**Background**

Small and medium joineries push boards past spindle moulders, planers and saws by hand. It is tiring, leaves burn marks and puts fingers near the cutter. They need a power feeder for wood: a driven head on its own adjustable stand, which grips the board, holds it down and moves it at a steady speed.

**Goals**

- Feed speed 3 to 18 m/min, stepless, in both directions.
- Pull of at least 300 N on dry wood, with the feeder set 4 mm lower than the board's top.
- Boards up to 200 mm high and down to 250 mm long. Thickness may vary by 12 mm without resetting.
- Press down on the table or sideways against a fence.
- Carry the head's suspension point anywhere from 350 to 600 mm out from the stand's centre.
- With its locks tightened by hand (up to 20 Nm), keep its setting when a board jams, at any reach.
- Undoing a lock must not let the head drop.

**Constraints**

- Bolts to the machine table with four M12 bolts on 108 x 90 mm.
- 0.75 kW, 400 V three-phase, 50 Hz, from the host machine's 16 A feeder socket (IEC 60309), whose emergency stop and no-volt release cut the supply. No restart by itself after an overload.
- Electrical parts to IP54. Dry workshop with fine dust and chips.
- Complete mass at most 80 kg.
- 1,200 a year. Works cost at most 900 euros.
- The maker is a medium-sized woodworking machinery firm with sheet-metal, turning, milling, grinding, gear-cutting, welding and painting shops. Its regular suppliers cover plastics and rubber moulding, forgings, extrusions, sintered parts, springs, and castings of every common kind.

The designer's answer:

### What the board asks for

I take friction of rubber on dry wood as 0.7. A 300 N pull then needs about 430 N of pressure. The rollers must also give way by 4 mm of setting plus 12 mm of thickness, so I plan 20 mm of travel.

Pressure rises with travel. At full travel each roller presses about 270 N, so the head sees 3 x 270 = 810 N upwards and slips at about 600 N of pull. Those two forces size everything behind the rollers.

### The choices that set the layout

| Question | Taken | Weighed | Why it loses |
|---|---|---|---|
| Rollers | three | two | 2 x 185 N x 0.7 = 260 N, under the 300 N asked |
| Speed | belt variator | inverter | at 1/6 speed the motor turns at 233 rpm and its own fan hardly cools it; bought electronics also strain the cost aim |
| Last drive stage | 1 : 1 | 2 : 1 at the roller | 12 - 6 = 6 Nm would act on the swing arm: 6 / 0.052 = 115 N, against 270 N of pressure |
| Swivel joints | 5° cones | flat faces, same diameter | 10 kN x 0.15 x 17 mm = 26 Nm, against 146 Nm |
| Head castings | aluminium | iron | iron is about 2.7 times as heavy, and the head hangs at the arm's end |

### Rollers that follow the board

The rollers are 120 mm across and 60 wide, at pitches of 181 and 129 mm, so a 250 mm piece is never without one. Each hangs on a 52.4 mm swing arm, 24° down, which rises to 1.5° below level: 52.4 x (sin 24° - sin 1.5°) = 19.9 mm.

Set 4 mm low, the arm stands at 19.3°, so a roller's pull changes its own pressure by tan 19.3° = 0.35 of that pull. One arm points the other way from the other two. The total pull comes to about 380 N one way and 450 N the other.

### From motor to rollers

Two equal pulleys share a wide V-belt. The dial's screw shifts one cone and a spring closes the other pulley. The pitch radii run between about 23 and 56 mm, a ratio of 0.40 to 2.45. A 36 : 1 worm set and a 13 to 26 tooth chain stage reduce by 72.

At 600 N the rollers need 600 x 0.06 = 36 Nm.

- **Worm wheel:** 18 Nm, or 21 Nm with chain losses, against the stock set's 35 Nm.
- **Motor at top speed:** 36 x 2.45 / 72 = 1.2 Nm. Even at half efficiency that is 2.5 Nm, against 5.1 Nm rated.
- **Belt:** the spring presses about 200 N at top speed and 380 N at the lowest. I estimate that the belt carries 60 Nm at the rollers at top speed, so the rollers slip first. To be tested.

One chain runs to the middle pivot shaft, two go on to the outer ones, and a short 1 : 1 chain on each arm drives its roller.

### Holding a head at the end of an arm

A column in a foot carries a cross clamp, a sliding arm and the swivels. Column and arm are 57 mm tubes. With the head skewed outwards the rollers' middle can lie 1 m from the column: 810 N x 1 m / 9,040 mm³ = 90 MPa in the column's 4.5 mm wall, which S355 carries easily. An M20 screw lifts the clamp. A rack and pinion move the arm, and the rack in its way also stops the arm from turning.

Both swivels are cones from 48.85 to 43.25 mm. At 5° they hold by themselves, since tan 5° = 0.09 is below the friction of 0.15. I estimate 10 kN in the M12 stud from 20 Nm on the handle. The cone then holds 10,000 / (0.087 + 0.149) x 0.15 x 0.023 m = 146 Nm. A jam puts 600 N x 0.241 m = 145 Nm on the tilt cone. The rollers' upward push acts 83 mm beside that cone's axis and adds up to 810 N x 0.083 m = 67 Nm in one feed direction, less a little for the head's weight. There the cone falls short.

### Materials and processes at 1,200 a year

| Pieces | Material | Process | What it asks of the shape |
|---|---|---|---|
| Foot, clamps, elbow, collar, swing arms | cast iron | sand cast, bored | draft, 2 mm stock, cored hollows |
| Housing, top case, motor neck, dial base | aluminium A356 | sand cast, machined | 5 mm outer walls on housing and top case, bosses along the draw |
| Column, arm | steel S355 | drawn tube, turned, ground | one diameter throughout |
| Pulley cones | cast iron | cast, turned | round, turned all over |
| Cone bushes | phosphor bronze | turned, ground | grease groove inside |
| Shafts, spindles, sprockets | steel C45 | turned, milled; running seats ground | standard keys and circlips |
| Lock bars | 42CrMo4 | turned | screwed ball ends |
| Roller hub and tread | A380, natural rubber | die cast, moulded on | tapered rim |
| Handwheels | bakelite | moulded over steel inserts | parts under the rim |
| Dial, switch box, chain cases | ABS, ABS V0, PA6 | injection moulded | thin walls, draft |
| Rear cover, chain plates | steel DC01 | laser cut, cover bent | flat blanks |

The cost aim decides the housing's process. A die for a 500 mm hood would be shared by only 1,200 castings a year, so it is sand cast. The roller hub is small and needed 3,600 times, which suits a die.

Motor, worm set, belt, chains, bearings, seals, switch and plug are bought.

### Supply and switch

A 3 m four-core lead of 1.5 mm² runs through a gland to a reversing cam switch in a box on the motor. Three leads go on to the windings, and earth has its own screw on the frame. The foam gaskets are 2 mm thick and collars stop them at 1.4 mm. A self-holding protector in the winding stays open after a trip until the switch is turned to 0.

### Building and servicing it

1. Bolt down the foot; add column, cross clamp, lift screw and cap.
2. Slide in the arm with its rack, then the pinion; fit socket, elbow and collar.
3. In the housing, fit the worm wheel, then screw the worm shaft down into it.
4. Slide in the swing arms, drop in their springs and load them with screwed plugs.
5. Build motor, pulley and belt on the top case and lower it on; add the shifting cone and dial.
6. Fit shafts, chains, rollers and covers, then hang the head in the collar.

Rear chains have joining links. Each roller has a grease nipple, the worm box has level and drain plugs, and the shrunk-on cones have puller holes.

### Checked against the brief

The model doesn't yet have the changes called for below: it still has the dial's present travel, and it lacks the column's key, the foot's notched ring, the pin between elbow and collar, the brakes on collar and tilt, the stronger swivel, the head's lower hang and the socket's cross pin.

- **Speed:** 1,400 rpm gives 2.9 to 17.9 m/min. Missed at the top by 0.1, before belt slip. The dial must open its cone a little further; how far has to be worked out with the slip. Stepless, both ways: met.
- **Pull:** 380 N in the weaker direction, on assumed friction. To be tested.
- **Board height:** met; 221 mm under the brushes.
- **Short pieces:** met; the largest pitch is 181 mm.
- **Thickness:** met; 15.9 mm left after the 4 mm setting.
- **Sideways pressing:** missed for low boards. With the head first skewed a quarter turn, the tilt suffices, as it runs from -96° to 113°. But at the lowest lift the rollers' lower edge stays 364 - 60 - 93 - 74 = 137 mm above the table. The head must hang lower; by how much has to be worked out together with the board height.
- **Reach:** met; 273 to 699 mm along the arm.
- **Jammed board:** missed. With the rollers 0.6 m out it puts 600 x 0.6 = 360 Nm on the column. I estimate that the lift lock holds 255 Nm and the foot 280 Nm at 20 Nm on their handles, so full slip is held only to about 0.42 m. The rollers can lie 1 m out, which makes 600 x 1 = 600 Nm. With the head on its side they reach 1.05 m and the push acts level too: √(600² + 810²) x 1.05 = 1,060 Nm. Both joints must lock by shape and carry that: the cross clamp by a key in the column, the column by a notched ring at the foot. Reach, swivel and skew make up for the ring's steps. In one feed direction the tilt cone gives way too, at any reach. A pin, sized for pull and push together, must lock the elbow to the collar while the head stands upright; with the head on its side, the pull runs along the cone's axis and doesn't turn it. There the swivel cone gives way instead: 600 x 0.241 + 810 x 0.254 = 350 Nm, against 146 Nm. It needs a larger cone or a stronger clamp. With the feed across the arm, the roll clamp carries 600 N x 0.334 m = 200 Nm from the pull alone; its hold is to be tested.
- **No drop:** met for the lift, whose thread rises by 2.5 / 58 = 0.04, below the friction, and for the swivel. The tilt cone holds with its handle undone, but the rap that frees it for setting lets the head turn; a brake there must carry the head's weight. Missed with the head on its side: an undone collar lets it turn about the motor axis, so it must be propped. A sprung brake in the collar must hold the neck even with the handle undone; its drag has to be worked out from the head's weight. The roll clamp needs a key, and the head must be supported there too. Skew and tilt already give both working positions, so a cross pin, sized for a jam, must fix the socket to the arm.
- **Table bolts:** met; 13 mm holes on 108 x 90.
- **Supply and restart:** met, given the host's no-volt release.
- **IP54:** to be tested.
- **Mass:** met; 65 kg is the design figure. Adding up the pieces gives nearer 70 kg, to be weighed.
- **Cost:** not costed; suppliers' prices and shop times must be added up against the 900 euros before release. The variator, sand castings, stock worm set and repeated lock handles serve it.

One more trade-off: only the long infeed chain has a tensioner. The two shorter rear chains run on fixed centres and must be replaced when they wear.

design.py (build123d, millimetres) builds the pieces and their assembly, and ends with product, the parts list, where each made piece names the folder of its shop programs. Its other words: bodies: what moves as one, the first standing still; joins: how the copies of a body hold; joints: a tree, each at 0 in the pose drawn; stops: copies that meet at the end of a range; couples: gears, screws, belts and cables; followers: pushed along until they touch; springs: their two ends; cables: drawn only; order: each copy with the way it comes from, and how far; show: about six seconds of the product at work; stands: false if it is held, hung or bolted down; mounted: what a wall, door or bench holds; beside: lies by the product; bends: pressed aside as the other moves; yearly: how many are made in a year; spec: the ratings, loads, sizes and flows of such a product; drives: what moves each axis; tools: tool points with their payload. Part 1 of 4:

FILE: design.py
"""Three-roller power feeder with a stepless speed dial, on its universal stand."""
import math

from build123d import *


X, Y, Z = Vector(1, 0, 0), Vector(0, 1, 0), Vector(0, 0, 1)
UP = (Align.CENTER, Align.CENTER, Align.MIN)
PITCH = {3: 0.5, 4: 0.7, 5: 0.8, 6: 1, 8: 1.25, 10: 1.5, 12: 1.75, 20: 2.5}  # ISO metric coarse
CLEAR = {3: 3.4, 4: 4.5, 5: 5.5, 6: 6.6, 8: 9, 10: 11, 12: 13}
POINT = math.tan(math.radians(20))  # height of a 140 degree drill point over its radius
DRAFT, STOCK, EDGE = 1.5, 2, 0.5  # castings' draft and machining stock; lead-in chamfers
SLOPE = math.tan(math.radians(DRAFT))
RUN, SNUG, TIGHT = 0.05, 0.03, 0.02  # play of a running fit and of a bore that clamps a tube; play of a close sliding fit or interference of a press fit
SLIT, SAW_D = 3, 125  # clamp slits and the saw that cuts them

# ---- Stand: the column is the z axis, the arm runs along x behind it
TUBE_D, ARM_BORE, COLUMN_BORE = 57, 45, 48
COLUMN_Z, COLUMN_L = 82, 560
ARM_Y, ARM_Z, ARM_L = 62, 364, 735
SWIVEL_X, SWIVEL_TURN, TILT_DROP = -474, 34, 93
FOOT_TURN = 3

FOOT_BASE, FOOT_BULGE, FOOT_T, FOOT_H = (144, 124), 5, 25, 177
FOOT_BOLTS, FOOT_HOLE = (108, 90), 13  # four M12 bolts into the machine table
FOOT_BODY = [(FOOT_T - 2, 116), (FOOT_T + 2, 110), (FOOT_T + 6, 107), (134, 94), (136, 98), (165, 98), (171, 93), (FOOT_H - 2, 82)]  # height, across flats
FOOT_CORE = [(47, 0), (44, 66), (23, 74), (23, COLUMN_Z - STOCK)]  # hollow under the column's seat
FOOT_LOCK, FOOT_LUG_R, FOOT_LUG = (-54, 147), 15, 28  # stud's x and z; lug's radius and half width
FOOT_SAW, FOOT_CUT = (-83, 148), (-25, 125)  # where the slitting saw stops; floor and height of the cross cut
FOOT_REAR_CUT = 75  # at this y the saw runs on behind the column, so that the rear jaw is long enough to give

CLAMP_R, CLAMP_Z, CLAMP_RING = 45, (-90, 50), 80  # column barrel, about the arm's height
CLAMP_LUG, CLAMP_LOCK = (27, -64, -10, 44), (-48, 29)  # half width, front, bottom, top; stud's y and z
CLAMP_SAW = (-80, 9)
CLAMP_RELIEF, RELIEF_Y = (62, -68, 3), -4.5  # cored chamber between the column bore's two lands, set toward the slit so that it thins the jaws' roots: diameter, bottom, top; its middle
BARREL_AF, BARREL_X = 80, (-152, 52)  # arm barrel
KEEL_W, KEEL_Z = 32, -56  # rib that houses the rack
ARM_LUG, ARM_LOCK = (-150, -6, -29, 25), (-131, 10)  # end, front, bottom, top; stud's x and y
ARM_SAW, ARM_RELIEF = (-148, -20), (-88, 11)  # where the saw stops; x and size of the hole that ends the slit
ARM_POCKET = (-117, -73, 1, -21, 18)  # ends, front, bottom and top of the cored pocket that carries the slit on along the bore and thins the jaws' roots
LIFT_AT, LIFT_D, NUT_X, NUT_TOP = (-57, 10), 20, -72, 38  # lift screw M20 and its boss
LIFT_THREAD, WHEEL_SEAT = 330, 15
CAP_Z, CAP_R, CAP_H, CAP_SEAT, CAP_DISC = 628, (36, 18), 20, 14, (50, 2)
CAP_SCREWS = (45, 100)  # directions of its set screws
THRUST = (15, 28, 9)  # thrust bearing 51102
LIFT_END, LIFT_TOP = -338, 51  # ends of the lift screw from the cap's underside

MODULE, PINION_TEETH, BACKLASH = 1.5, 17, 0.15
RACK_W, RACK_FLOOR, RACK_L = 12, 26, 492  # square bar; its groove's floor from the arm's axis
RACK_WAY = (RACK_W + 0.2, RACK_FLOOR + RACK_W + 1)  # width and depth of its way through the clamp
RACK_PITCH_Z = -(RACK_FLOOR + RACK_W - MODULE)
PINION_X, PINION_Z = 12, RACK_PITCH_Z - MODULE * PINION_TEETH / 2
PINION_BORE, PINION_FACE, PINION_CLIP, PINION_WHEEL = 30, 46, 41, 48  # along its axis from the arm's middle
PINION = [(WHEEL_SEAT - RUN, -22, -10), (MODULE * (PINION_TEETH + 2), -10, 10), (20, 10, 25), (PINION_BORE - RUN, 25, PINION_CLIP - 0.2), (WHEEL_SEAT - TIGHT, PINION_CLIP - 0.2, 76)]
PINION_GROOVE = (31.4, 1.3)  # DIN 472 30 x 1.2
RACK_X, RACK_THREAD = 240, 6  # from the arm's head end
RACK_SCREWS = [RACK_X + tooth * math.pi * MODULE for tooth in (7, 94)]
ARM_GROOVE, ARM_STOP, STOP_SINK = (18, 6.6, 53), 723, 0.4  # keeper's groove: middle, width, root; end stop's place and seat

CONE_D, CONE_L, CONE_ANGLE, CONE_GAP = 48.85, 32, 5, 1.5  # both swivel cones
CONE_SLOPE = math.tan(math.radians(CONE_ANGLE))
SOCKET_R, SOCKET_Z, SOCKET_TOP_R = 32, (-61, 22), 19
SOCKET_AF, SOCKET_X, SOCKET_SEAT = 78, (25, 121), 32
SOCKET_SCREW, SOCKET_LUG_R, SOCKET_LUG_H, SOCKET_LUG_X = (97, -46), 17, 36, 51
SOCKET_SAW, SOCKET_RELIEF, SOCKET_SINK, KEEPER_Z = (88, -77), (38, 10), 10.5, -47
ARM_X = SWIVEL_X + SOCKET_SEAT
ELBOW_R, BOSS_R, ELBOW_MOUTH, ELBOW_NOSE, ELBOW_NOSE_R, ELBOW_BLEND = 31, 29.5, 44, -36, 16, 5
ELBOW_TOP = TILT_DROP + SOCKET_Z[0] - CONE_GAP
NECK_AT = (51, 120)  # motor axis from the swivel axis
NECK_D, COLLAR_R, COLLAR_T, COLLAR_GAP = 75, 50, 30, 1
COLLAR_END, COLLAR_BOLT, COLLAR_LUG, CAP_LUGS = 66, 53, 18, (47, 24)
CAP_HOLES = [(-COLLAR_BOLT, CAP_LUGS[0], 12, 44), (COLLAR_BOLT, CAP_LUGS[1], 10, 18)]  # x, lug's length, screw, spot face
COLLAR_SEAT = 112  # both sides of the ring are faced to this diameter, to run between neck and motor
COLLAR_FACE = ELBOW_MOUTH + CONE_GAP - NECK_AT[1]

STUD, STUD_DEPTH = 12, 26
HUB_D, HUB_L, HUB_THREAD, BAR_AT = 19, 62, 24, 43  # lock handles
BAR_D, BAR_L, BAR_NECK = 10, 170, 7.5
BALL_D, BALL_THREAD, BALL_STUB = 11, 4, 5.5  # the ball ends keep the bar in its hub
LOCK_WASHER, LOCK_SEAT, DRAG_L = (12.25, 24, 1.5), 25, 15  # thrust washer under each hub and its spot face; the plunger that drags on the bar
WHEEL_R, RIM_W, RIM_Z, SPOKE_W = 86, 14, (30, 51), 44  # handwheels, from the hub's end
WHEEL_HUB, WHEEL_PIN = [(32, 0, 12), (28, 12, RIM_Z[0])], 6
GRIP_AT, GRIP_L, GRIP_SCREW = 64, 70, (8, 50, 6)
GRIP_INSERT, GRIP_SINK = (14, 29, RIM_Z[1]), 10  # steel insert in the wheel; how deep the screw's shoulder sits in it

# ---- Head: z is the motor's axis, z = 0 the top of the case; boards run along x, the rollers face -y
COLLAR_Z = 64
CASE_X, CASE_Y, CASE_H, CASE_WALL = (-324, 76), (-110, 80), 35, 5
CASE_MID = (sum(CASE_X) / 2, sum(CASE_Y) / 2)
POST_R = 11
CASE_SCREWS = [(x, y) for x in (CASE_X[0] + POST_R, CASE_X[1] - POST_R) for y in (CASE_Y[0] + POST_R, CASE_Y[1] - POST_R)]
CASE_DOWELS, CASE_SEAT = [(CASE_MID[0], CASE_Y[0] + 9), (CASE_MID[0], CASE_Y[1] - 9)], -47
DIAL_X, PORT_D, PORT_T = -241, 128, 7
PLATE, PLATE_BULGE, PLATE_BOLTS, PLATE_SEAT, SPIGOT_H = 130, 6, 106, 5, 4
PLATE_SCREWS = [(i * PLATE_BOLTS / 2, j * PLATE_BOLTS / 2) for i in (-1, 1) for j in (-1, 1)]
MESH, MESH_T, MESH_Z, MESH_Y = (376, 22), 0.8, -19.5, -108.3
MESH_PITCH, MESH_HOLE, MESH_SCREWS, MESH_THREAD = (5.6, 7), (4.2, 5.2), (-168, 0, 168), 9
VENTS, VENT = (-123, -47, 47, 123), (68, 12)

HOOD_X, HOOD_HALF, HOOD_SAG, HOOD_Z, HOOD_Y = -133, 250, 30, (-165, -CASE_H), (-114, 84.5)
HOOD_WALL, HOOD_LIP, HOOD_DRAFT, WALL_Y, WALL_T = 5, 213, 1.1, -17, 6
HOOD_MID = sum(HOOD_Z) / 2
HOOD_R = (((HOOD_Z[1] - HOOD_MID) ** 2) / HOOD_SAG + HOOD_SAG) / 2
TRAY_FLOOR, TRAY_UNDER, TRAY_WALL = -51, -57, 6
TRAY_STEP, TRAY_RISE = -60, 4  # in front of this y the tray is higher, and clears the treads by 4 at the top of their travel
WELL_D, WELL_Z, CONE_ROOM = 46, -85, (122, -52)  # room for the motor pulley's spring and its sliding cone
PANEL, BLIND_BOSS, BOSS_RIB = (-265, -156, -155, -30), (34, -37), 1.5  # gearbox front: left, right, bottom, face; its boss, and the rib under that
BRUSH_Z, BRUSH_LUG, BRUSH_SCREW, BRUSH_L, BRUSH_SCREW_Y = -148, 224.5, 229, 90, (15, 75)
BRUSH_SLOT, BRUSH_END = (240.5, 4.3, -20, -24), (-35, -52)  # middle, width, top and mouth of the slot; ends of the brush's soft back and of its bristles
BRUSH_WEB, BRUSH_BEAD = 2, 5  # the back's thin web folds aside before a thick board; the bead holds the bristles
COVER_T, COVER_SCREWS = 1.5, [(HOOD_X + i * x, z) for i in (-1, 1) for x, z in ((214, -153), (219, -52))]

# Variator: two equal pulleys, drawn at 1 : 1
BELT_Z, BELT_R, BELT_W, BELT_H, GROOVE_ANGLE = -24, 40.3, 21, (6, 2), 13  # pitch radius and width; depth under and over the pitch line
FLANK = math.tan(math.radians(GROOVE_ANGLE))
PULLEY_R, PULLEY_FLAT, PULLEY_T, PULLEY_BORE = 59, 16, 13, 14
PULLEY_SEAT, PULLEY_TRACK = 15, PULLEY_BORE - TIGHT  # the fixed cone passes freely over the sliding cone's track to its seat
PULLER_R, PULLER = 12, (5, 9)  # two holes for a puller in the fixed cone: radius, thread and depth
PULLEY_GAP = BELT_W / 2 - (BELT_R - PULLEY_FLAT) * FLANK
FIXED_HUB, SLIDING_HUB = [(36, PULLEY_T, 18)], [(31, PULLEY_T, 18)]
CONE_BUSH, GREASE_ROOM = (25.01, 0, 30), (16.5, 12, 18)  # bronze bush of a sliding cone, and its groove, which is packed with grease
SHIFT, YIELD = (-7.5, 8), (-9, 7.5)  # the driven pulley's cone, from 3 m/min to 18 m/min; the motor's, which has 0.8 to spare before its bush meets the spring cup
SHIFT_Z, SHIFT_BEARING = BELT_Z + PULLEY_GAP + SLIDING_HUB[0][2], (25, 47, 12, 32)  # underside of the sealed bearing 6005 that shifts it
PULLEY_SPRING = dict(wire=3.5, outer=39, active_coils=3, free_length=56, fitted_length=31)
CUP_Z = BELT_Z - PULLEY_GAP - PULLEY_T - PULLEY_SPRING["fitted_length"]
CUP_D, CUP_T, CUP_GROOVE = 42, 3, 13.4  # DIN 471 14 x 1 holds the cup
CUP_PILOT = (31, PULLEY_T + PULLEY_SPRING["fitted_length"] - CONE_BUSH[2] + YIELD[0])
CONTROL_D, CONTROL_PITCH, CONTROL_CUP, CONTROL_END, CONTROL_SQUARE, CONTROL_TAP = 24, 2, (54, SHIFT_Z + 1, 16.5), 20, 15, 11
DIAL_Z, DIAL_R, DIAL_H, DIAL_WALL, DIAL_HUB = 29.5, 45, 26, 2.5, (23, 13, 19)  # square hub, whose corners stop on the nut: size, underside, end of the screw
DIAL_FLUTES, DISC_D, DISC_T, DISC_SCREW = 10, 67, 1, 27
NUT_Z = (CONTROL_CUP[2] + SHIFT[1], DIAL_Z + DIAL_HUB[1] + SHIFT[0])
BASE_T, DOME, SLEEVE_D, SLEEVE_TOP, SCALE_RINGS = 12, (65, 21), 76, 42, (25, 29, 33, 37)
NECK_T, NECK_BASE, NECK_SEAT, MOTOR_SPIGOT, MOTOR_BOLTS = 14, 100, 22, 45, 60

# Worm stage: a stock set of 40 centres, 36 : 1, with a ground worm and a throated wheel, in 40 ml of ISO VG 320 oil
WORM_TEETH, WORM_CENTRES, WORM_L, WORM_D, WHEEL_W, WHEEL_BOSS = 36, 40, 30, 25.9, 14, 28
WORM_HELIX = math.degrees(math.asin(MODULE / WORM_D))
WORM_LEAD = math.pi * MODULE / math.cos(math.radians(WORM_HELIX))
WHEEL_D = WORM_TEETH * WORM_LEAD / math.pi
WHEEL_X, AXLE_Z = DIAL_X + WORM_CENTRES, -104
BEARING = {6001: (12, 28, 8, 17.1), 6002: (15, 32, 9, 20.4), 6003: (17, 35, 10, 22.8), 6203: (17, 40, 12, 24.4)}
SEAT = {number: sizes[1] + 0.01 for number, sizes in BEARING.items()}  # H7: the outer rings slide in, only the inner rings are pressed
WORM_FOOT, WORM_NECK, WORM_SEAL = -140, -73, -58.5  # undersides of its two bearings and its seal
WORM_CLIP, WORM_SHOULDER, WORM_TOP = WORM_NECK + BEARING[6203][2], BELT_Z - PULLEY_GAP - FIXED_HUB[0][2], 18
WORM = [(12.01, WORM_FOOT, WORM_NECK - 4), (22, WORM_NECK - 4, WORM_NECK), (17.01, WORM_NECK, WORM_CLIP), (16.97, WORM_CLIP, WORM_SHOULDER),
        (PULLEY_SEAT, WORM_SHOULDER, BELT_Z - PULLEY_GAP), (PULLEY_TRACK, BELT_Z - PULLEY_GAP, WORM_TOP)]  # the 6203 locates this shaft, the 6001 floats
WORM_BODY = [(17, WORM_FOOT + BEARING[6001][2], AXLE_Z - WORM_L / 2), (WORM_D + 2 * MODULE, AXLE_Z - WORM_L / 2, AXLE_Z + WORM_L / 2), (18, AXLE_Z + WORM_L / 2, WORM_NECK - 4)]
WORM_PIN_Z, WORM_WAY, END_CAP = -83, (32, -128, -150), 7  # height of the worm's cross pin; free bore over and under the 6001's seat; the cap that shuts it
WORM_PIN_D, WORM_PIN_L, WORM_PIN_WALL, WORM_PIN_CHAMFER, WORM_PIN_SLOT = 4, 18, 0.8, 0.75, 0.48  # ISO 8752
WORM_KEY, WORM_GROOVE, NECK_GROOVE = (-21, 50), (42.5, 1.85), 16.2  # the key's middle and length; grooves for DIN 472 40 x 1.75 and DIN 471 17 x 1
GEAR_D, GEAR_Y, GEAR_FRONT = 68, (-12, 26), -22  # the wheel's chamber; face of the front bearing
GEAR_COVER, GEAR_SPIGOT, GEAR_RING = (92, 7), 12, (20, 2.65, 64.8)  # flange; spigot's length; O-ring groove: middle, width, root
GEAR_SCREWS = [(40 * math.cos(math.radians(a)), 40 * math.sin(math.radians(a))) for a in (20, 140, 260)]
GEAR_THREAD, OIL_PLUG = 8.5, (26.5, 8)  # plugs M8 x 1: radius and size
OIL_PORTS = [(OIL_PLUG[0], 0), (0, OIL_PLUG[0]), (0, -OIL_PLUG[0])]  # level, drain, and the filler with its breather
WHEEL_BODY = [(WHEEL_BOSS, -10, -WHEEL_W / 2), (WHEEL_D + 3 * MODULE, -WHEEL_W / 2, WHEEL_W / 2), (WHEEL_BOSS, WHEEL_W / 2, GEAR_Y[1] - GEAR_SPIGOT - 0.2)]

# Chain drive, ISO 606 06B, and the suspension
# The wheel drives the middle pivot at 2 : 1; all chains after it run 1 : 1, so that the drive puts no torque on the swing arms
CHAIN, CHAIN_ROLLER, TOOTH_W, SMALL, INFEED, LARGE = 9.525, 6.35, 5.3, 13, 14, 26
AXLE_D, SPROCKET_HUB, SPROCKET_L, KEY = 15, 26, 15, 5
KEYWAY = KEY + 0.03
FRONT_ROW, ROWS = -53, (36, 52, 72)  # roller chains; outfeed, middle and infeed chain
LARGE_HUB = (ROWS[0] + SPROCKET_L / 2 - ROWS[1], ROWS[2] - SPROCKET_L / 2 - ROWS[1])
PIVOT_Z, CENTRES = -115.6, (29 * CHAIN, 134.3, 13.5 * CHAIN)  # of the infeed, middle and outfeed chain
PIVOTS = [WHEEL_X + math.sqrt(CENTRES[1] ** 2 - (AXLE_Z - PIVOT_Z) ** 2) + x for x in (-CENTRES[0], 0, CENTRES[2])]
TENSIONER, TENSIONER_AT, TENSIONER_T = (9, 14, 26), (-290, -72), 5  # radii and length of the shoe that is swung onto the long infeed chain as it wears
TENSIONER_Y, TENSIONER_SEAT, TENSIONER_THREAD = ROWS[2] - TENSIONER_T / 2, 34, 13
SWING_L, SWING_DOWN, SWING, SIDES = 5.5 * CHAIN, 24, 22.5, (1, -1, -1)  # 20 of travel, which ends with the arm level; SIDES: the way each arm points
SWING_T, SWING_R, SWING_FILLET = 19.3, (23, 18), 5
PIVOT_FACE, PIVOT_BACK, PIVOT_D, PIVOT_SPOT = -21, 22, 30, 50
PIVOT_BUSH = (34, 16, 42, 2)  # flanged bush at each end of a pivot boss: outside, length, flange and its thickness
SWING_Y = PIVOT_FACE - PIVOT_BUSH[3] - 0.2
SLEEVE = [(36, FRONT_ROW + SPROCKET_L / 2 + 0.3, SWING_Y - SWING_T), (PIVOT_D + 0.03, SWING_Y - SWING_T, SWING_Y), (PIVOT_D - 0.03, SWING_Y, ROWS[0] - SPROCKET_L / 2 - 0.3)]
SLEEVE_CLIP, SLEEVE_GROOVE = PIVOT_BACK + PIVOT_BUSH[3] + 0.1, (28.6, 1.6, 1.5)  # DIN 471 30 x 1.5
BUSH = (15, 21, 15)
CLIP = (14.3, 1.1, 1)  # DIN 471 15 x 1: groove's root and width, ring
SPACER = (22, ROWS[0] - SPROCKET_L / 2, ROWS[2] - SPROCKET_L / 2)
WHEEL_CLIP = ROWS[1] + SPROCKET_L / 2
WHEEL_SHAFT = [(15.01, GEAR_FRONT, GEAR_FRONT + 9), (20, GEAR_FRONT + 9, WHEEL_BODY[0][1]), (17.01, WHEEL_BODY[0][1], WHEEL_CLIP - SPROCKET_L), (AXLE_D - 0.03, WHEEL_CLIP - SPROCKET_L, WHEEL_CLIP + 2.6)]
SHORT_KEY, LONG_KEY = 12, (46, 32)  # length; middle and length
WHEEL_KEYS = [(2, 20, 17), (ROWS[1], SHORT_KEY, AXLE_D)]  # middle, length, shaft
STOP_R, STOP_D, STOP_DEPTH, STOP_Y = 30, 8, 7.5, -30
SPRING_AT, SPRING_Y, SPRING_TOP = (39, 3.1), -32, -56.5  # seat on the arm from its pivot; seat in the plug
ARM_SPRING = dict(wire=2.8, outer=19, active_coils=10, free_length=67, fitted_length=round(SPRING_TOP - PIVOT_Z - SPRING_AT[1], 1))
PLUG_D, PLUG_PITCH, PLUG_BORE, PLUG_KEY, PLUG_BOSS = 27, 1.5, 20.5, 10, (18, -67)  # the plug that is screwed down on each spring; its boss: half width, underside
SPRING_PLUG = [(PLUG_D, -66, -57), (PLUG_D - 2.3, -57, -54.5), (30, -54.5, -52.5)]
PLUG_TAP = SPRING_PLUG[-1][1] - PLUG_BOSS[1] + 2 * PLUG_PITCH
ROLLER_D, ROLLER_W, ROLLER_FACE, RIM_D, WEB_Y = 120, 60, -125, 88, -90
ROLLER_PILOT, ROLLER_BOLTS, ROLLER_BOSS, WEB_T = 30, 48, 8, 4
HUB_RING = (34, 43, 2)  # raised ring round the pilot: inside, outside, depth of its recess
ROLLER_TURNS = (128, 150, 42)
CARRIER_D, CARRIER_NECK, CARRIER_BACK, CARRIER_END = 62, (28, -61.7), FRONT_ROW + SPROCKET_L / 2, -99
GREASE_AT, SHIM = 49, (15, 21, 1)  # cross hole between the bushes, whose surplus feeds the roller chain; DIN 988 ring at each end of the carrier
SPINDLE_SHOULDER = SWING_Y - CARRIER_BACK - SHIM[2] - 0.2
SPINDLE = [(21, 0.3, 2.8), (17 + TIGHT, 2.8, SPINDLE_SHOULDER), (AXLE_D - 0.03, SPINDLE_SHOULDER, SWING_Y - CARRIER_END + 4.2)]  # pressed in from behind, up to its head
GUARD_R, GUARD_KNEE, GUARD_T, GUARD_WALL, GUARD_H = (27.5, 35), 28, 2, 2, (17, 19)  # chain case on each arm, in which a run may bow 9: radii, where it is widest, plate, wall, depth inside and outside
GUARD_BACK, GUARD_FRONT = (37.5, 23), (27, 63.5)  # holes round pivot and roller, in the plate and in the case
GUARD_SCREWS, GUARD_THREAD, GUARD_EARS = [(28, i * 8) for i in (-1, 1)], 7.2, [(40, i * 39) for i in (-1, 1)]
GUARD_ROOM = (59, SWING_Y - SWING_T + 1, 60)  # cut in the hood's end for the first case: size, floor, length

MOTOR_D, FINS_Z, COWL_Z, MOTOR_PAD = 148, (96, 252), (239, 288, 310), 76
COWL_SCREWS = (-150, -30, 90)
BOX, BOX_Z, BOX_H, BOX_WALL, LID_H, LID_STEP = (100, 170), 152, 42, 2.5, (10, 22), 36  # switch box: width and length, middle, depth
BOX_SCREWS = [(i * 30, j * 40) for i in (-1, 1) for j in (-1, 1)]
LID_SCREWS = [(i * (BOX[0] / 2 - 7), j * (BOX[1] / 2 - 7)) for i in (-1, 1) for j in (-1, 1)]
BOX_WINDOW, GLAND_AT, GLAND_D = (44, 56), (-61, 24), 16
SWITCH_AT, SWITCH_HOLES, SWITCH_SEAL = 45, 36, 0.8
MOTOR_FACE, BOX_RIM = (76, 100), (1.5, 3)  # the motor's pad; width and height of the rims that carry the lid's gasket
GASKET_T, GASKET_GAP, GASKET_STOP = 2, 1.4, 7.5  # foam gaskets under box and lid; collars round the screws stop their squeeze at 30%


# ---- Features that many pieces share
def polar(r, angle):
    return (r * math.cos(math.radians(angle)), r * math.sin(math.radians(angle)))


def facing(sketch, way):
    """The sketch's one face, looking that way."""
    face = sketch.face()
    return face if face.normal_at().dot(way) > 0 else -face


def outline(points, plane=Plane.XZ, radius=0):
    with BuildSketch(plane) as sketch:
        with BuildLine():
            Polyline(*points, close=True)
        make_face()
        if radius:
            fillet(sketch.vertices(), radius)
    return facing(sketch.sketch, plane.z_dir)


def oblong(a0, a1, b0, b1, plane, radius=0):
    return outline([(a0, b0), (a1, b0), (a1, b1), (a0, b1)], plane, radius)


def disc(r, plane, at=(0, 0)):
    with BuildSketch(plane) as sketch:
        with Locations(at):
            Circle(r)
    return sketch.sketch


def cushion(w, h, bulge, corner, plane):
    """A rectangle with bulging sides."""
    with BuildSketch(plane) as sketch:
        with BuildLine():
            for i in (-1, 1):
                ThreePointArc((i * w / 2, -h / 2), (i * (w / 2 + bulge), 0), (i * w / 2, h / 2))
                ThreePointArc((-w / 2, i * h / 2), (0, i * (h / 2 + bulge)), (w / 2, i * h / 2))
        make_face()
        fillet(sketch.vertices(), corner)
    return facing(sketch.sketch, plane.z_dir)


def octagon(across, plane, at=(0, 0)):
    """An octagon whose two side faces are ridged at the parting line."""
    a, b = across / 2, across * 0.225
    side = [(a - b * SLOPE, -b), (a, 0), (a - b * SLOPE, b), (b, a)]
    return outline([(at[0] + i * p, at[1] + i * q) for i in (1, -1) for p, q in [(b, -a), *side]], plane)


def link(r0, r1, length, plane):
    """Two circles along x and their tangents."""
    a = math.degrees(math.acos((r0 - r1) / length))
    (p, q), (s, t) = polar(r0, a), polar(r1, a)
    with BuildSketch(plane) as sketch:
        with BuildLine():
            ThreePointArc((p, q), (-r0, 0), (p, -q))
            Line((p, -q), (length + s, -t))
            ThreePointArc((length + s, -t), (length + r1, 0), (length + s, t))
            Line((length + s, t), (p, q))
        make_face()
    return sketch.sketch


def drafted(sketch, *heights, angle=DRAFT, edge=0):
    """A sketch on the parting plane, drawn out to each height with draft; edge rounds the ends."""
    face, halves = facing(sketch, X - Y + Z), []
    for height in heights:
        pull = Plane(face.center(), z_dir=face.normal_at() * height)
        with BuildPart() as half:
            extrude(face, amount=abs(height), dir=pull.z_dir)
            draft(half.faces().sort_by(Axis(pull.origin, pull.z_dir))[1:-1], pull, angle)
            if edge:
                fillet(half.faces().sort_by(Axis(pull.origin, pull.z_dir))[-1].edges(), edge)
        halves.append(half.part)
    return halves[0] + halves[1:]


def stepped(steps, edge=EDGE):
    """(radius, z) along a shaft of (diameter, from, to) steps, each outer corner chamfered."""
    points, sizes = [], [0, *(d for d, _, _ in steps), 0]
    for k, (d, z0, z1) in enumerate(steps):
        c0, c1 = (min(edge, max(d - other, 0) / 2) for other in (sizes[k], sizes[k + 2]))
        points += [(d / 2 - c0, z0), (d / 2, z0 + c0)][not c0:] + [(d / 2, z1 - c1), (d / 2 - c1, z1)][:1 + bool(c1)]
    return [p for p, q in zip(points, [None] + points) if q is None or math.dist(p, q) > 1e-6]


def spun(points, bore=0):
    """The half section of a turned piece from its outer contour."""
    return outline([(bore / 2, points[0][1]), *points, (bore / 2, points[-1][1])])


def along(places, way):
    return Locations(*[Plane(origin=p, z_dir=way).location for p in (places if isinstance(places, list) else [places])])


def bore(places, way, d, depth, lead=0.0, point=False):
    """Round holes from the places inward, with a lead-in chamfer and a drill's point if asked."""
    mouth = [(d / 2 + lead, 0), (d / 2, lead)] if lead else [(d / 2, 0)]
    with BuildPart(mode=Mode.PRIVATE) as tool:
        revolve(outline([(0, 0), *mouth, (d / 2, depth), (0, depth + point * POINT * d / 2)]), Axis.Z)
    with along(places, way):
        add(tool.part, mode=Mode.SUBTRACT)


def tap_drill(size):
    return round(size - PITCH[size] + 0.01, 1)


def tapped(places, way, size, depth):
    """Blind tapped holes, drilled three pitches deeper than the thread."""
    r, deep = tap_drill(size) / 2, depth + 3 * PITCH[size]
    with BuildPart(mode=Mode.PRIVATE) as tool:
        revolve(outline([(0, 0), (size / 2, 0), (size / 2, depth), (r, depth), (r, deep), (0, deep + POINT * r)]), Axis.Z)
    with along(places, way):
        add(tool.part, mode=Mode.SUBTRACT)


def saw_cut(plane, start, end):
    """The slit that the saw leaves on its way from start to end."""
    (a, b), (c, d) = start, end
    with BuildSketch(plane) as sketch:
        with Locations(((a + c) / 2, (b + d) / 2)):
            SlotCenterToCenter(math.dist(start, end), SAW_D, rotation=math.degrees(math.atan2(d - b, c - a)))
    extrude(sketch.sketch, amount=SLIT / 2, both=True, mode=Mode.SUBTRACT)


def key_seat(middle, length, shaft):
    """DIN 6885 seat, 3 deep, on the +x side of a shaft along z."""
    with BuildSketch(Plane.YZ.offset(shaft / 2 - 3)) as sketch:
        with Locations((0, middle)):
            SlotOverall(length, KEY, rotation=90)
    extrude(sketch.sketch, amount=4, mode=Mode.SUBTRACT)


def keyway(shaft, z0, z1):
    """DIN 6885 keyway in a hub."""
    extrude(oblong(0, shaft / 2 + 2.3, -KEYWAY / 2, KEYWAY / 2, Plane.XY.offset(z0)), amount=z1 - z0, mode=Mode.SUBTRACT)


def ring_groove(root, z0, z1, outside):
    revolve(oblong(root / 2, outside / 2, z0, z1, Plane.XZ), Axis.Z, mode=Mode.SUBTRACT)


def involute(teeth, pitch_d, plane, backlash=BACKLASH):
    """A spur wheel's outline, 20 degrees, with a tooth along x."""
    r, angle = pitch_d / 2, math.radians(20)
    base, root, tip = r * math.cos(angle), r - 1.25 * MODULE, r + MODULE
    roll = lambda s: math.tan(a := math.acos(min(base / s, 1))) - a
    half = lambda s: math.degrees(math.pi / 2 / teeth - backlash / 2 / r + roll(r) - roll(s))
    start = max(base, root + 0.4)
    radii = (start, (start + tip) / 2, tip)
    with BuildSketch(plane) as sketch:
        with BuildLine():
            for k in range(teeth):
                a, step = k * 360 / teeth, 360 / teeth
                foot = half(start) + math.degrees(0.15 / root)
                for i in (-1, 1):
                    Line(polar(root, a + i * foot), polar(start, a + i * half(start)))
                    ThreePointArc(*[polar(s, a + i * half(s)) for s in radii])
                ThreePointArc(polar(tip, a - half(tip)), polar(tip, a), polar(tip, a + half(tip)))
                ThreePointArc(polar(root, a + foot), polar(root, a + step / 2), polar(root, a + step - foot))
        make_face()
    return sketch.sketch


def pitch_r(teeth):
    return CHAIN / 2 / math.sin(math.pi / teeth)


def tooth_gap(teeth):
    """ISO 606 gap along x: the floor of the seat, and the seat's end, the flank's middle and the tip on its +y side."""
    p, seat, flank = pitch_r(teeth), 0.505 * CHAIN_ROLLER, 0.12 * CHAIN_ROLLER * (teeth + 2)
    t = 70 - 45 / teeth
    end, centre = (Vector(p, 0) + Vector(polar(s, 180 - t)) for s in (seat, seat + flank))
    r = p + 2.5
    tip = Vector(polar(r, math.degrees(math.atan2(centre.Y, centre.X) - math.acos((centre.length ** 2 + r ** 2 - flank ** 2) / (2 * centre.length * r)))))
    return Vector(p - seat, 0), end, centre + ((end + tip) / 2 - centre).normalized() * flank, tip


def sprocket_rim(teeth):
    """(radius, z) of the toothed rim, which narrows to its tips."""
    tip, w = pitch_r(teeth) + 2, TOOTH_W / 2
    return [(tip - 4, -w), (tip, 1 - w), (tip, w - 1), (tip - 4, w)]


def cut_teeth(teeth):
    floor, end, mid, tip = tooth_gap(teeth)
    flip = lambda v: Vector(v.X, -v.Y)
    with BuildSketch() as gap:
        with BuildLine():
            ThreePointArc(end, floor, flip(end))
            ThreePointArc(flip(end), flip(mid), flip(tip))
            Polyline(flip(tip), flip(tip) + X, tip + X, tip)
            ThreePointArc(tip, mid, end)
        make_face()
    extrude([Rot(0, 0, k * 360 / teeth) * gap.face() for k in range(teeth)], amount=TOOTH_W / 2, both=True, mode=Mode.SUBTRACT)


# ---- Stand
def foot_casting():
    with BuildPart() as casting:
        extrude(cushion(*FOOT_BASE, FOOT_BULGE, 18, Plane.XY.offset(-2 * STOCK)), amount=FOOT_T + 3 * STOCK)
        fall = 100 * math.tan(math.radians(1.1))
        extrude(outline([(0, -STOCK - 1.4), (100, fall - STOCK - 1.4), (100, FOOT_T + 0.8 - fall), (0, FOOT_T + 0.8), (-100, FOOT_T + 0.8 - fall), (-100, fall - STOCK - 1.4)], Plane.YZ), amount=100, both=True, mode=Mode.INTERSECT)
        fillet([e for e in casting.edges() if e.bounding_box().min.Z > FOOT_T - 2 and e.bounding_box().size.Y > 0.1], 4)
        loft([octagon(across, Plane.XY.offset(z)) for z, across in FOOT_BODY], ruled=True)
        revolve(spun([(40.5, FOOT_H - 3), (39.5, FOOT_H + STOCK), (20, FOOT_H + STOCK + 1)]), Axis.Z)
        with BuildSketch(Plane.XZ, mode=Mode.PRIVATE) as lug:
            with Locations((FOOT_LOCK[0] + 7, FOOT_LOCK[1])):
                SlotCenterToCenter(14, 2 * FOOT_LUG_R + 1)
        add(drafted(lug.sketch, FOOT_LUG + 1, -FOOT_LUG - STOCK - 0.3, edge=2))
    return casting.part


def foot_core():
    return [*FOOT_CORE, (TUBE_D / 2 - STOCK, COLUMN_Z + STOCK)]


def make_foot():
    with BuildPart() as foot:
        add(foot_casting())
        split(bisect_by=Plane.XY)
        split(bisect_by=Plane.XY.offset(FOOT_H), keep=Keep.BOTTOM)
        revolve(spun(foot_core()), Axis.Z, mode=Mode.SUBTRACT)
        bore((0, 0, FOOT_H), -Z, TUBE_D + SNUG, FOOT_H - COLUMN_Z, 1)
        with GridLocations(*FOOT_BOLTS, 2, 2):
            Cylinder(FOOT_HOLE / 2, 2 * FOOT_T + 4, mode=Mode.SUBTRACT)
        x, z = FOOT_LOCK
        bore((x, FOOT_LUG, z), Y, LOCK_SEAT, 25)  # seat of the lock handle
        bore((x, FOOT_LUG, z), -Y, CLEAR[STUD], FOOT_LUG)
        bore((x, 0, z), -Y, STUD, FOOT_LUG + 3)
        saw_cut(Plane.XZ, (FOOT_SAW[0], FOOT_H + SAW_D / 2), FOOT_SAW)
        cross, x = Plane.XY.offset(FOOT_CUT[1] + SLIT / 2), FOOT_CUT[0] - SAW_D / 2
        saw_cut(cross, (x, -FOOT_REAR_CUT), (x, FOOT_REAR_CUT))
        saw_cut(cross, (x, FOOT_REAR_CUT), (FOOT_CUT[0], FOOT_REAR_CUT))
    return foot.part


def make_column():
    with BuildPart() as column:
        revolve(spun(stepped([(TUBE_D, 0, COLUMN_L)], 1), COLUMN_BORE), Axis.Z)
    return column.part


def cap_casting():
    with BuildPart() as casting:
        towards = Plane((0, 0, -STOCK), x_dir=Vector(LIFT_AT), z_dir=Z)
        add(drafted(link(*(r + 0.4 for r in CAP_R), math.hypot(*LIFT_AT), towards), CAP_H + STOCK, angle=2, edge=2))
        revolve(spun([(CAP_DISC[0] / 2, CAP_H - 1), (CAP_DISC[0] / 2 - 1.5, CAP_H + CAP_DISC[1])]), Axis.Z)
    return casting.part


def make_column_cap():
    with BuildPart() as cap:
        add(cap_casting())
        split(bisect_by=Plane.XY)
        bore((0, 0, 0), Z, TUBE_D + RUN, CAP_SEAT, EDGE)
        bore((*LIFT_AT, 0), Z, WHEEL_SEAT + 0.03, CAP_H, EDGE)
        bore((*LIFT_AT, CAP_H), -Z, THRUST[1] + 0.2, CAP_H - CAP_SEAT, EDGE)
        for a in CAP_SCREWS:
            bore((*polar(CAP_R[0] + 1, a), CAP_SEAT / 2), -Vector(polar(1, a)), 8, 12)
    return cap.part


LIFT_SCREW = [(LIFT_D, LIFT_END, -0.2), (WHEEL_SEAT - TIGHT, -0.2, LIFT_TOP)]
LIFT_WHEEL = CAP_SEAT + THRUST[2]


def make_lift_screw():
    with BuildPart() as screw:
        revolve(spun(stepped(LIFT_SCREW, 1)), Axis.Z)
        bore((0, -10, LIFT_WHEEL + WHEEL_PIN), Y, 5, 20)
    return screw.part


def wheel_hub_shape():
    (thick, _, step), (thin, _, top) = WHEEL_HUB
    return [(thick / 2 - EDGE, 0), (thick / 2, EDGE), (thick / 2, step - 1), (thin / 2, step + 1), (thin / 2, top - EDGE), (thin / 2 - EDGE, top)]


def make_wheel_hub():
    with BuildPart() as hub:
        revolve(spun(wheel_hub_shape()), Axis.Z)  # the thinner end is knurled
        bore((0, 0, 0), Z, WHEEL_SEAT, RIM_Z[0], EDGE)
        bore((0, -20, WHEEL_PIN), Y, 5, 40)
    return hub.part


def wheel_troughs():
    """The hollows in the two spokes."""
    with BuildPart() as troughs:
        for i in (-1, 1):
            a, b = sorted((i * 21, i * 52))
            add(drafted(oblong(a, b, -17, 17, Plane.XY.offset(RIM_Z[1]), 4), -RIM_Z[1], angle=2))
        revolve(spun([(20, 17), (56, 29.5), (60, RIM_Z[1])]), Axis.Z, mode=Mode.INTERSECT)
    return troughs.part


def make_grip_insert():
    with BuildPart() as insert:  # knurled
        revolve(spun(stepped([GRIP_INSERT]), GRIP_SCREW[2]), Axis.Z)
        bore((0, 0, RIM_Z[1]), -Z, GRIP_SCREW[0], GRIP_SINK, EDGE)
    return insert.part


def wheel_inserts():
    """The room that hub and grip insert take in a handwheel."""
    with BuildPart() as room:
        revolve(spun(stepped([GRIP_INSERT])).moved(Pos(GRIP_AT, 0, 0)), Axis((GRIP_AT, 0, 0), Z))
        revolve(spun(wheel_hub_shape()), Axis.Z)
    return room.part


def make_handwheel():
    with BuildPart() as wheel:
        revolve(outline([(0, 9), (19, 9), (WHEEL_R - 9, RIM_Z[0]), (WHEEL_R - 9, 44), (30, RIM_Z[0]), (0, RIM_Z[0])]), Axis.Z)  # dish
        add(drafted(oblong(-WHEEL_R, WHEEL_R, -SPOKE_W / 2, SPOKE_W / 2, Plane.XY.offset(RIM_Z[0])), 30, -30), mode=Mode.INTERSECT)
        with BuildSketch(Plane.XZ) as rim:
            with BuildLine():
                Polyline((WHEEL_R - RIM_W, RIM_Z[0]), (WHEEL_R, RIM_Z[0]), (WHEEL_R - 3, RIM_Z[1]), (WHEEL_R - RIM_W + 1, RIM_Z[1]), close=True)
            make_face()
            fillet(rim.vertices().group_by(Axis.Y)[-1], 4)
        revolve(axis=Axis.Z)
        add(drafted(disc(11, Plane.XY.offset(RIM_Z[0] + 2), (GRIP_AT, 0)), RIM_Z[1] - RIM_Z[0] - 2, angle=2))  # boss for the grip
        add([wheel_troughs(), wheel_inserts()], mode=Mode.SUBTRACT)
        add(drafted(disc(5, Plane.XY.offset(GRIP_INSERT[1]), (GRIP_AT, 0)), -12, angle=-3), mode=Mode.SUBTRACT)  # left by the pin that carries the insert
    return wheel.part


GRIP_SEAT = GRIP_SCREW[1] - GRIP_SINK - 0.5
GRIP_HOLE = [(GRIP_SCREW[0] / 2 + 0.1, 0), (GRIP_SCREW[0] / 2 + 0.45, GRIP_SEAT), (6.8, GRIP_SEAT), (7.2, GRIP_L)]


def make_crank_grip():
    with BuildPart() as grip:
        with BuildSketch(Plane.XZ):
            with BuildLine():
                Polyline((9.3, 30), (10.6, GRIP_L - 2), (9.4, GRIP_L), *GRIP_HOLE[::-1], (6.2, 0), (6.4, 7))
                ThreePointArc((6.4, 7), (8.2, 18), (9.3, 30))
            make_face()
        revolve(axis=Axis.Z)
    return grip.part


def barrel(across, x0, x1, y):
    """An octagonal clamp barrel along x, its ends drafted and chamfered."""
    with BuildPart() as body:
        loft([octagon(a, Plane.YZ.offset(x), (y, 0)) for x, a in ((x0, across - 7), (x0 + 5, across), (x1 - 5, across), (x1, across - 7))], ruled=True)
        add(drafted(oblong(x0 + 0.1, x1 - 0.1, y - across, y + across, Plane.XY), across, -across), mode=Mode.INTERSECT)
    return body.part


def clamp_casting():
    with BuildPart() as casting:
        add(drafted(outline([polar(CLAMP_R, 45 * k) for k in range(8)], Plane.XY, 14), CLAMP_Z[1] - 5, CLAMP_Z[0], angle=1.1, edge=4))
        add(drafted(disc(CLAMP_RING / 2 - 1, Plane.XY.offset(CLAMP_Z[1] - 10)), 10 + STOCK))
        add(barrel(BARREL_AF, BARREL_X[0] - STOCK - 0.5, BARREL_X[1] + STOCK + 0.5, ARM_Y))
        add(drafted(oblong(BARREL_X[0] - STOCK - 1.2, BARREL_X[1] + STOCK + 1.2, ARM_Y - KEEL_W / 2, ARM_Y + KEEL_W / 2, Plane.XY, 4), KEEL_Z, edge=3))
        half, front, low, high = CLAMP_LUG
        add(drafted(oblong(-half - 1.5, half + 1.5, front, -20, Plane.XY, 6), high, low, edge=3))
        end, front, low, high = ARM_LUG
        add(drafted(oblong(end, -20, front, ARM_Y - 20, Plane.XY, 12), high + 1, low, edge=2))
        add(drafted(oblong(NUT_X - 1, -20, front + 0.5, ARM_Y - 20, Plane.XY, 3), NUT_TOP, edge=2))
        add(drafted(oblong(-34, 34, 10, ARM_Y, Plane.XY, 4), BARREL_AF / 2 - 2, -BARREL_AF / 2 + 2))  # web between the barrels
        add(drafted(oblong(PINION_X - 24, PINION_X + 24, 20, ARM_Y + PINION_FACE + STOCK + 1.2, Plane.XY, 6), PINION_Z - 22, edge=3))  # pinion housing
    return casting.part


def arm_pocket():
    x0, x1, front, low, high = ARM_POCKET
    return drafted(oblong(x0, x1, front, ARM_Y, Plane.XY, 5), high, low, angle=2, edge=3)


def column_relief():
    d, low, high = CLAMP_RELIEF
    with BuildPart() as relief:
        with Locations((0, RELIEF_Y, low)):
            Cylinder(d / 2, high - low, align=UP)
        fillet(relief.edges().filter_by(GeomType.CIRCLE), 8)
    return relief.part


def make_cross_clamp():
    with BuildPart() as clamp:
        add(clamp_casting())
        add([arm_pocket(), column_relief()], mode=Mode.SUBTRACT)
        split(bisect_by=Plane.XY.offset(CLAMP_Z[1]), keep=Keep.BOTTOM)
        split(bisect_by=Plane.YZ.offset(BARREL_X[0]))
        split(bisect_by=Plane.YZ.offset(BARREL_X[1]), keep=Keep.BOTTOM)
        split(bisect_by=Plane.XZ.offset(-ARM_Y - PINION_FACE))
        bore((0, 0, CLAMP_Z[1]), -Z, TUBE_D + SNUG, CLAMP_Z[1] - CLAMP_Z[0], 1)
        bore((BARREL_X[1], ARM_Y, 0), -X, TUBE_D + SNUG, BARREL_X[1] - BARREL_X[0], 1)
        bore((BARREL_X[0], ARM_Y, 0), X, TUBE_D + SNUG, 2, 1)
        extrude(oblong(ARM_Y - RACK_WAY[0] / 2, ARM_Y + RACK_WAY[0] / 2, -RACK_WAY[1], 0, Plane.YZ), amount=200, both=True, mode=Mode.SUBTRACT)
        bore((*LIFT_AT, NUT_TOP), -Z, LIFT_D, NUT_TOP - ARM_LUG[2])
        bore((*ARM_LOCK, ARM_LUG[3]), Z, LOCK_SEAT, 20)
        bore((*ARM_LOCK, ARM_LUG[3]), -Z, CLEAR[STUD], ARM_LUG[3])
        bore((*ARM_LOCK, 0), -Z, STUD, -ARM_LUG[2])
        bore((CLAMP_LUG[0], *CLAMP_LOCK), X, LOCK_SEAT, 20)
        bore((CLAMP_LUG[0], *CLAMP_LOCK), -X, CLEAR[STUD], CLAMP_LUG[0])
        bore((0, *CLAMP_LOCK), -X, STUD, CLAMP_LUG[0] + 3)
        saw_cut(Plane.YZ, (CLAMP_SAW[0], CLAMP_Z[1] + SAW_D / 2), CLAMP_SAW)  # slits end in the saw's arc
        saw_cut(Plane.XY, (BARREL_X[0] - SAW_D / 2, ARM_SAW[1]), ARM_SAW)
        bore((ARM_RELIEF[0], ARM_LUG[1], 0), Y, ARM_RELIEF[1], ARM_POCKET[2] - ARM_LUG[1] + 2)
        face = (PINION_X, ARM_Y + PINION_FACE, PINION_Z)
        bore(face, -Y, PINION_BORE, PINION_FACE - PINION[1][1] + 0.2, EDGE)
        bore(face, -Y, WHEEL_SEAT, PINION_FACE - PINION[0][1] + 0.5)
        bore((PINION_X, ARM_Y + PINION_CLIP, PINION_Z), Y, *PINION_GROOVE)
    return clamp.part


def make_arm():
    with BuildPart() as arm:
        revolve(outline([(0, ARM_BORE / 2), *[(z, r) for r, z in stepped([(TUBE_D, 0, ARM_L)], 1)], (ARM_L, ARM_BORE / 2)], Plane.XY), Axis.X)
        middle, width, root = ARM_GROOVE
        revolve(oblong(middle - width / 2, middle + width / 2, root / 2, TUBE_D, Plane.XY), Axis.X, mode=Mode.SUBTRACT)
        with BuildSketch(Plane.XY.offset(-RACK_FLOOR)):  # the rack's groove
            with Locations((RACK_X + ARM_L / 2, 0)):
                SlotCenterToCenter(ARM_L, RACK_W + RUN)
        extrude(amount=-5, mode=Mode.SUBTRACT)
        bore([(x, 0, TUBE_D / 2) for x in RACK_SCREWS], -Z, 8, (TUBE_D + ARM_BORE) / 2 + 0.5)  # way in for the rack's screws
        bore([(x, 0, 0) for x in RACK_SCREWS], -Z, CLEAR[4], TUBE_D / 2)
        bore((ARM_STOP, TUBE_D / 2, 0), -Y, 9, STOP_SINK)
        bore((ARM_STOP, TUBE_D / 2, 0), -Y, 5, 10)
    return arm.part


RACK_GAPS = [(k + 0.5) * math.pi * MODULE for k in range(int(RACK_L / math.pi / MODULE))]


def make_rack():
    with BuildPart() as rack:  # the pitch line is the x axis, the teeth point down
        half = lambda z: math.pi * MODULE / 4 + BACKLASH / 2 - z * math.tan(math.radians(20))
        gap = [(i * half(z), z) for i, z in ((-1, -MODULE), (-1, 1.25 * MODULE), (1, 1.25 * MODULE), (1, -MODULE))]
        teeth = [(x + dx, z) for x in RACK_GAPS for dx, z in gap]
        extrude(outline([(0, RACK_W - MODULE), (0, -MODULE), *teeth, (RACK_L, -MODULE), (RACK_L, RACK_W - MODULE)]), amount=RACK_W / 2, both=True)
        holes = [(x - RACK_X, 0, RACK_W - MODULE) for x in RACK_SCREWS]
        bore(holes, -Z, tap_drill(4), RACK_THREAD + 1.2, point=True)
        bore(holes, -Z, 4, RACK_THREAD)
    return rack.part


def make_pinion():
    with BuildPart() as pinion:
        revolve(spun(stepped(PINION)), Axis.Z)
        with BuildPart(mode=Mode.SUBTRACT):
            extrude(disc(PINION[1][0] / 2 + 1, Plane.XY.offset(PINION[1][1])), amount=PINION[1][2] - PINION[1][1])
            extrude(involute(PINION_TEETH, MODULE * PINION_TEETH, Plane.XY.offset(PINION[1][1])), amount=PINION[1][2] - PINION[1][1], mode=Mode.SUBTRACT)
        bore((0, -10, PINION_WHEEL + WHEEL_PIN), Y, 5, 20)
    return pinion.part


def cone_seat():
    """(radius, depth) of a swivel's hollow cone."""
    return [(CONE_D / 2 + EDGE, 0), (CONE_D / 2 - EDGE * CONE_SLOPE, EDGE), (CONE_D / 2 - (CONE_L + 2) * CONE_SLOPE, CONE_L + 2)]


def cone_spigot():
    """(radius, height) of a swivel's cone over its shoulder."""
    r = lambda h: CONE_D / 2 - 0.01 - (h - CONE_GAP) * CONE_SLOPE
    top = CONE_GAP + CONE_L
    return [(r(0), 0), (r(top - 1), top - 1), (r(top) - 1, top)]


def cone_stock(shoulder, radius):
    """A swivel's cone as cast, on a shoulder of that radius."""
    top = shoulder + CONE_GAP + CONE_L + STOCK
    return [(radius, shoulder + STOCK), (CONE_D / 2 + STOCK, shoulder + STOCK + 0.6), (CONE_D / 2 - 1, top), (0, top + 1)]


def socket_casting():
    with BuildPart() as casting:
        low, top = SOCKET_Z
        revolve(spun([(SOCKET_R - 1.3, low - STOCK), (SOCKET_R, 0), (SOCKET_R - 4, 9), (SOCKET_TOP_R + 2, top), (SOCKET_TOP_R - 4, top + STOCK)]), Axis.Z)
        add(drafted(oblong(-8, SOCKET_X[0] + 15, -SOCKET_R + 4, SOCKET_R - 4, Plane.XY, 9), top - 2, -42, angle=6, edge=3))
        add(barrel(SOCKET_AF, SOCKET_X[0], SOCKET_X[1] + STOCK + 0.5, 0))
        x, y = SOCKET_SCREW
        with BuildSketch(mode=Mode.PRIVATE) as lug:
            add(outline([(SOCKET_LUG_X, -12), (SOCKET_LUG_X, -SOCKET_AF / 2 - 1), (x - 4, y - SOCKET_LUG_R - 1), (x + SOCKET_LUG_R, y - SOCKET_LUG_R - 1), (x + SOCKET_LUG_R, -12)], Plane.XY))
            fillet(lug.vertices().group_by(Axis.Y)[0], SOCKET_LUG_R - 2.5)
            fillet(lug.vertices().group_by(Axis.X)[0], 4)
        add(drafted(lug.sketch, SOCKET_LUG_H, -SOCKET_LUG_H, edge=2))
        add(drafted(disc(9, Plane.XY.offset(-30), (SOCKET_SEAT + ARM_GROOVE[0], 0)), KEEPER_Z + 28, angle=5))
    return casting.part

def make_arm_socket():
    with BuildPart() as socket:
        add(socket_casting())
        low, top = SOCKET_Z
        split(bisect_by=Plane.XY.offset(low))
        split(bisect_by=Plane.YZ.offset(SOCKET_X[1]), keep=Keep.BOTTOM)
        revolve(spun([(r, low + h) for r, h in cone_seat()]), Axis.Z, mode=Mode.SUBTRACT)
        bore((0, 0, top), Z, 44, 5)
        bore((0, 0, top), -Z, CLEAR[STUD], top - low)
        bore((SOCKET_X[1], 0, 0), -X, TUBE_D + RUN, SOCKET_X[1] - SOCKET_SEAT, 1)
        bore((*SOCKET_SCREW, SOCKET_LUG_H), -Z, 17, SOCKET_SINK)
        bore((*SOCKET_SCREW, SOCKET_LUG_H), -Z, CLEAR[10], SOCKET_LUG_H)
        bore((*SOCKET_SCREW, 0), -Z, 10, SOCKET_LUG_H)
        saw_cut(Plane.XY, (SOCKET_X[1] + SAW_D / 2, SOCKET_SAW[1]), SOCKET_SAW)
        bore((SOCKET_RELIEF[0], -SOCKET_AF / 2 - 1, 0), Y, SOCKET_RELIEF[1], 15, point=True)
        bore((SOCKET_SEAT + ARM_GROOVE[0], 0, KEEPER_Z), -Z, 20, 3)
        bore((SOCKET_SEAT + ARM_GROOVE[0], 0, KEEPER_Z), Z, 6, 24)
    return socket.part


def elbow_casting():
    with BuildPart() as casting:
        with BuildSketch(Plane.XZ):
            with BuildLine():
                Polyline((ELBOW_R, -3), *cone_stock(ELBOW_TOP, ELBOW_R), (0, -ELBOW_R - 2))
                ThreePointArc((0, -ELBOW_R - 2), (21.5, -24.6), (ELBOW_R, -3))
            make_face()
        revolve(axis=Axis.Z)
        revolve(outline([(0, ELBOW_NOSE - STOCK - 0.5), (ELBOW_NOSE_R - 1, ELBOW_NOSE - STOCK), (ELBOW_NOSE_R + 1.5, -20), (ELBOW_NOSE_R + 2, 0), (BOSS_R - 1, 1), (BOSS_R, ELBOW_MOUTH + STOCK), (0, ELBOW_MOUTH + STOCK + 4)], Plane.XY), Axis.Y)
        fillet([e for e in casting.edges().filter_by(GeomType.BSPLINE) if e.bounding_box().max.Y < -20], ELBOW_BLEND)  # the nose blends into the body
    return casting.part


def make_elbow():
    with BuildPart() as elbow:
        add(elbow_casting())
        split(bisect_by=Plane.XZ.offset(-ELBOW_MOUTH))
        split(bisect_by=Plane.XZ.offset(-ELBOW_NOSE), keep=Keep.BOTTOM)
        split(bisect_by=Plane.XY.offset(ELBOW_TOP), keep=Keep.BOTTOM)
        revolve(spun([(r, ELBOW_TOP + h) for r, h in cone_spigot()]), Axis.Z)
        tapped((0, 0, ELBOW_TOP + CONE_GAP + CONE_L), -Z, STUD, STUD_DEPTH)
        seat = [(r, ELBOW_MOUTH - h) for r, h in cone_seat()]
        revolve(outline([(0, ELBOW_MOUTH), *seat, (0, seat[-1][1])], Plane.XY), Axis.Y, mode=Mode.SUBTRACT)
        bore((0, ELBOW_NOSE, 0), Y, CLEAR[STUD], ELBOW_MOUTH - ELBOW_NOSE)
    return elbow.part


def half_collar(side, left, right, reach=0):
    """Half of the motor collar as cast, on that side of y = 0, with lugs of those lengths."""
    r, face = NECK_D / 2 - STOCK, COLLAR_GAP - STOCK
    with BuildSketch() as plan:
        Circle(COLLAR_R + 0.5)
        Rectangle(200, 200, align=(Align.CENTER, Align.MAX if side < 0 else Align.MIN), mode=Mode.INTERSECT)
        for x0, x1, length in ((-COLLAR_END, reach or 26 - COLLAR_END, left), (0, COLLAR_END, right), (-COLLAR_END, COLLAR_END, 5)):
            add(oblong(x0, x1, *sorted((side * face, side * length)), Plane.XY))
        Circle(r, mode=Mode.SUBTRACT)
        fillet([v for v in plan.vertices() if abs(v.Y) > 10], 3)
    return drafted(plan.sketch, STOCK, -COLLAR_T - STOCK)


def fit_collar():
    """The bore and the two faces with which a half of the collar holds the neck."""
    bore((0, 0, 0), -Z, NECK_D, COLLAR_T)
    bore((0, 0, 0), Z, COLLAR_SEAT, STOCK + 1)
    bore((0, 0, -COLLAR_T), -Z, COLLAR_SEAT, STOCK + 1)


def collar_casting():
    with BuildPart() as casting:
        add(half_collar(-1, -COLLAR_FACE - 11, COLLAR_LUG, -26))
        boss = [(0, -40), (15, -48), (BOSS_R, COLLAR_FACE + 10), *[(r, -y) for r, y in cone_stock(-COLLAR_FACE, BOSS_R)]]
        revolve(outline([(r - NECK_AT[0], y) for r, y in boss], Plane.XY), Axis((-NECK_AT[0], 0, 0), Y))
    return casting.part


def make_motor_collar():
    with BuildPart() as collar:
        add(collar_casting())
        split(bisect_by=Plane.XZ.offset(COLLAR_GAP))
        split(bisect_by=Plane.XZ.offset(-COLLAR_FACE), keep=Keep.BOTTOM)
        cone = [(r - NECK_AT[0], COLLAR_FACE - h) for r, h in cone_spigot()]
        revolve(outline([(-NECK_AT[0], COLLAR_FACE), *cone, (-NECK_AT[0], cone[-1][1])], Plane.XY), Axis((-NECK_AT[0], 0, 0), Y))
        tapped((-NECK_AT[0], cone[-1][1], 0), Y, STUD, STUD_DEPTH)
        fit_collar()
        tapped((-COLLAR_BOLT, -COLLAR_GAP, -COLLAR_T / 2), -Y, STUD, STUD_DEPTH)
        bore((COLLAR_BOLT, 0, -COLLAR_T / 2), -Y, 10, COLLAR_LUG + 6)
    return collar.part


def collar_cap_casting():
    return half_collar(1, *(length + STOCK for length in CAP_LUGS))


def make_collar_cap():
    with BuildPart() as cap:
        add(collar_cap_casting())
        split(bisect_by=Plane.XZ.offset(-COLLAR_GAP), keep=Keep.BOTTOM)
        fit_collar()
        for x, length, size, seat in CAP_HOLES:
            bore((x, length, -COLLAR_T / 2), Y, seat, 20)
            bore((x, length, -COLLAR_T / 2), -Y, CLEAR[size], length)
    return cap.part


HUB_SHAPE = [(HUB_D / 2 - EDGE, 0), (HUB_D / 2, EDGE), (HUB_D / 2, HUB_L - 2.5), (HUB_D / 2 - 1, HUB_L - 0.8), (HUB_D / 2 - 3, HUB_L)]


def make_lock_hub():
    with BuildPart() as hub:
        revolve(spun(HUB_SHAPE), Axis.Z)
        tapped((0, 0, 0), Z, STUD, HUB_THREAD)
        bore((0, 0, 0), Z, 6, BAR_AT)  # for the plunger that drags on the bar
        bore((-HUB_D, 0, BAR_AT), X, BAR_D + 0.2, 2 * HUB_D)
    return hub.part


BALL_SEAT = math.sqrt(BALL_D ** 2 - BAR_NECK ** 2) / 2  # from a ball's middle to its flat
BAR_HALF = BAR_L / 2 - BALL_D / 2 - BALL_SEAT
BAR_RELIEF = (BALL_THREAD - 1, BAR_HALF, BAR_HALF + 1.5)
BAR_END = [(BAR_D / 2, BAR_HALF - 16), (BAR_NECK / 2, BAR_HALF - 2), (BAR_NECK / 2, BAR_HALF), (BALL_THREAD / 2, BAR_HALF), (BALL_THREAD / 2, BAR_HALF + BALL_STUB - EDGE), (BALL_THREAD / 2 - EDGE, BAR_HALF + BALL_STUB)]


def make_lock_bar():
    with BuildPart() as bar:
        revolve(spun([(r, -z) for r, z in BAR_END[::-1]] + BAR_END), Axis.Z)
        root, z0, z1 = BAR_RELIEF
        for i in (-1, 1):
            ring_groove(root, *sorted((i * z0, i * z1)), BALL_THREAD + 1)
    return bar.part


# ---- Head
def roller_at(k):
    x, z = polar(SWING_L, -SWING_DOWN)
    return PIVOTS[k] + SIDES[k] * x, PIVOT_Z + z


STOP_PINS = [(x + side * polar(STOP_R, SWING / 2 - SWING_DOWN)[0], PIVOT_Z + polar(STOP_R, SWING / 2 - SWING_DOWN)[1]) for x, side in zip(PIVOTS, SIDES)]
SPRING_SEATS = [x + side * SPRING_AT[0] for x, side in zip(PIVOTS, SIDES)]
BRUSH_SCREWS = [(HOOD_X + i * BRUSH_SCREW, HOOD_Y[0] + y) for i in (-1, 1) for y in BRUSH_SCREW_Y]
PARTING = Plane.XZ.offset(-WALL_Y)  # its normal points to the front


def hood_section(y, inset, top, bottom):
    """The hood's outline at y: two round ends between a flat top and bottom."""
    r, centre = HOOD_R - inset, HOOD_HALF - HOOD_R
    end = lambda i, z: (HOOD_X + i * (centre + math.sqrt(r * r - (z - HOOD_MID) ** 2)), z)
    with BuildSketch(Plane.XZ.offset(-y)) as sketch:
        with BuildLine():
            for i in (-1, 1):
                ThreePointArc(end(i, bottom), end(i, HOOD_MID), end(i, top))
            for z in (bottom, top):
                Line(end(-1, z), end(1, z))
        make_face()
    return sketch.sketch
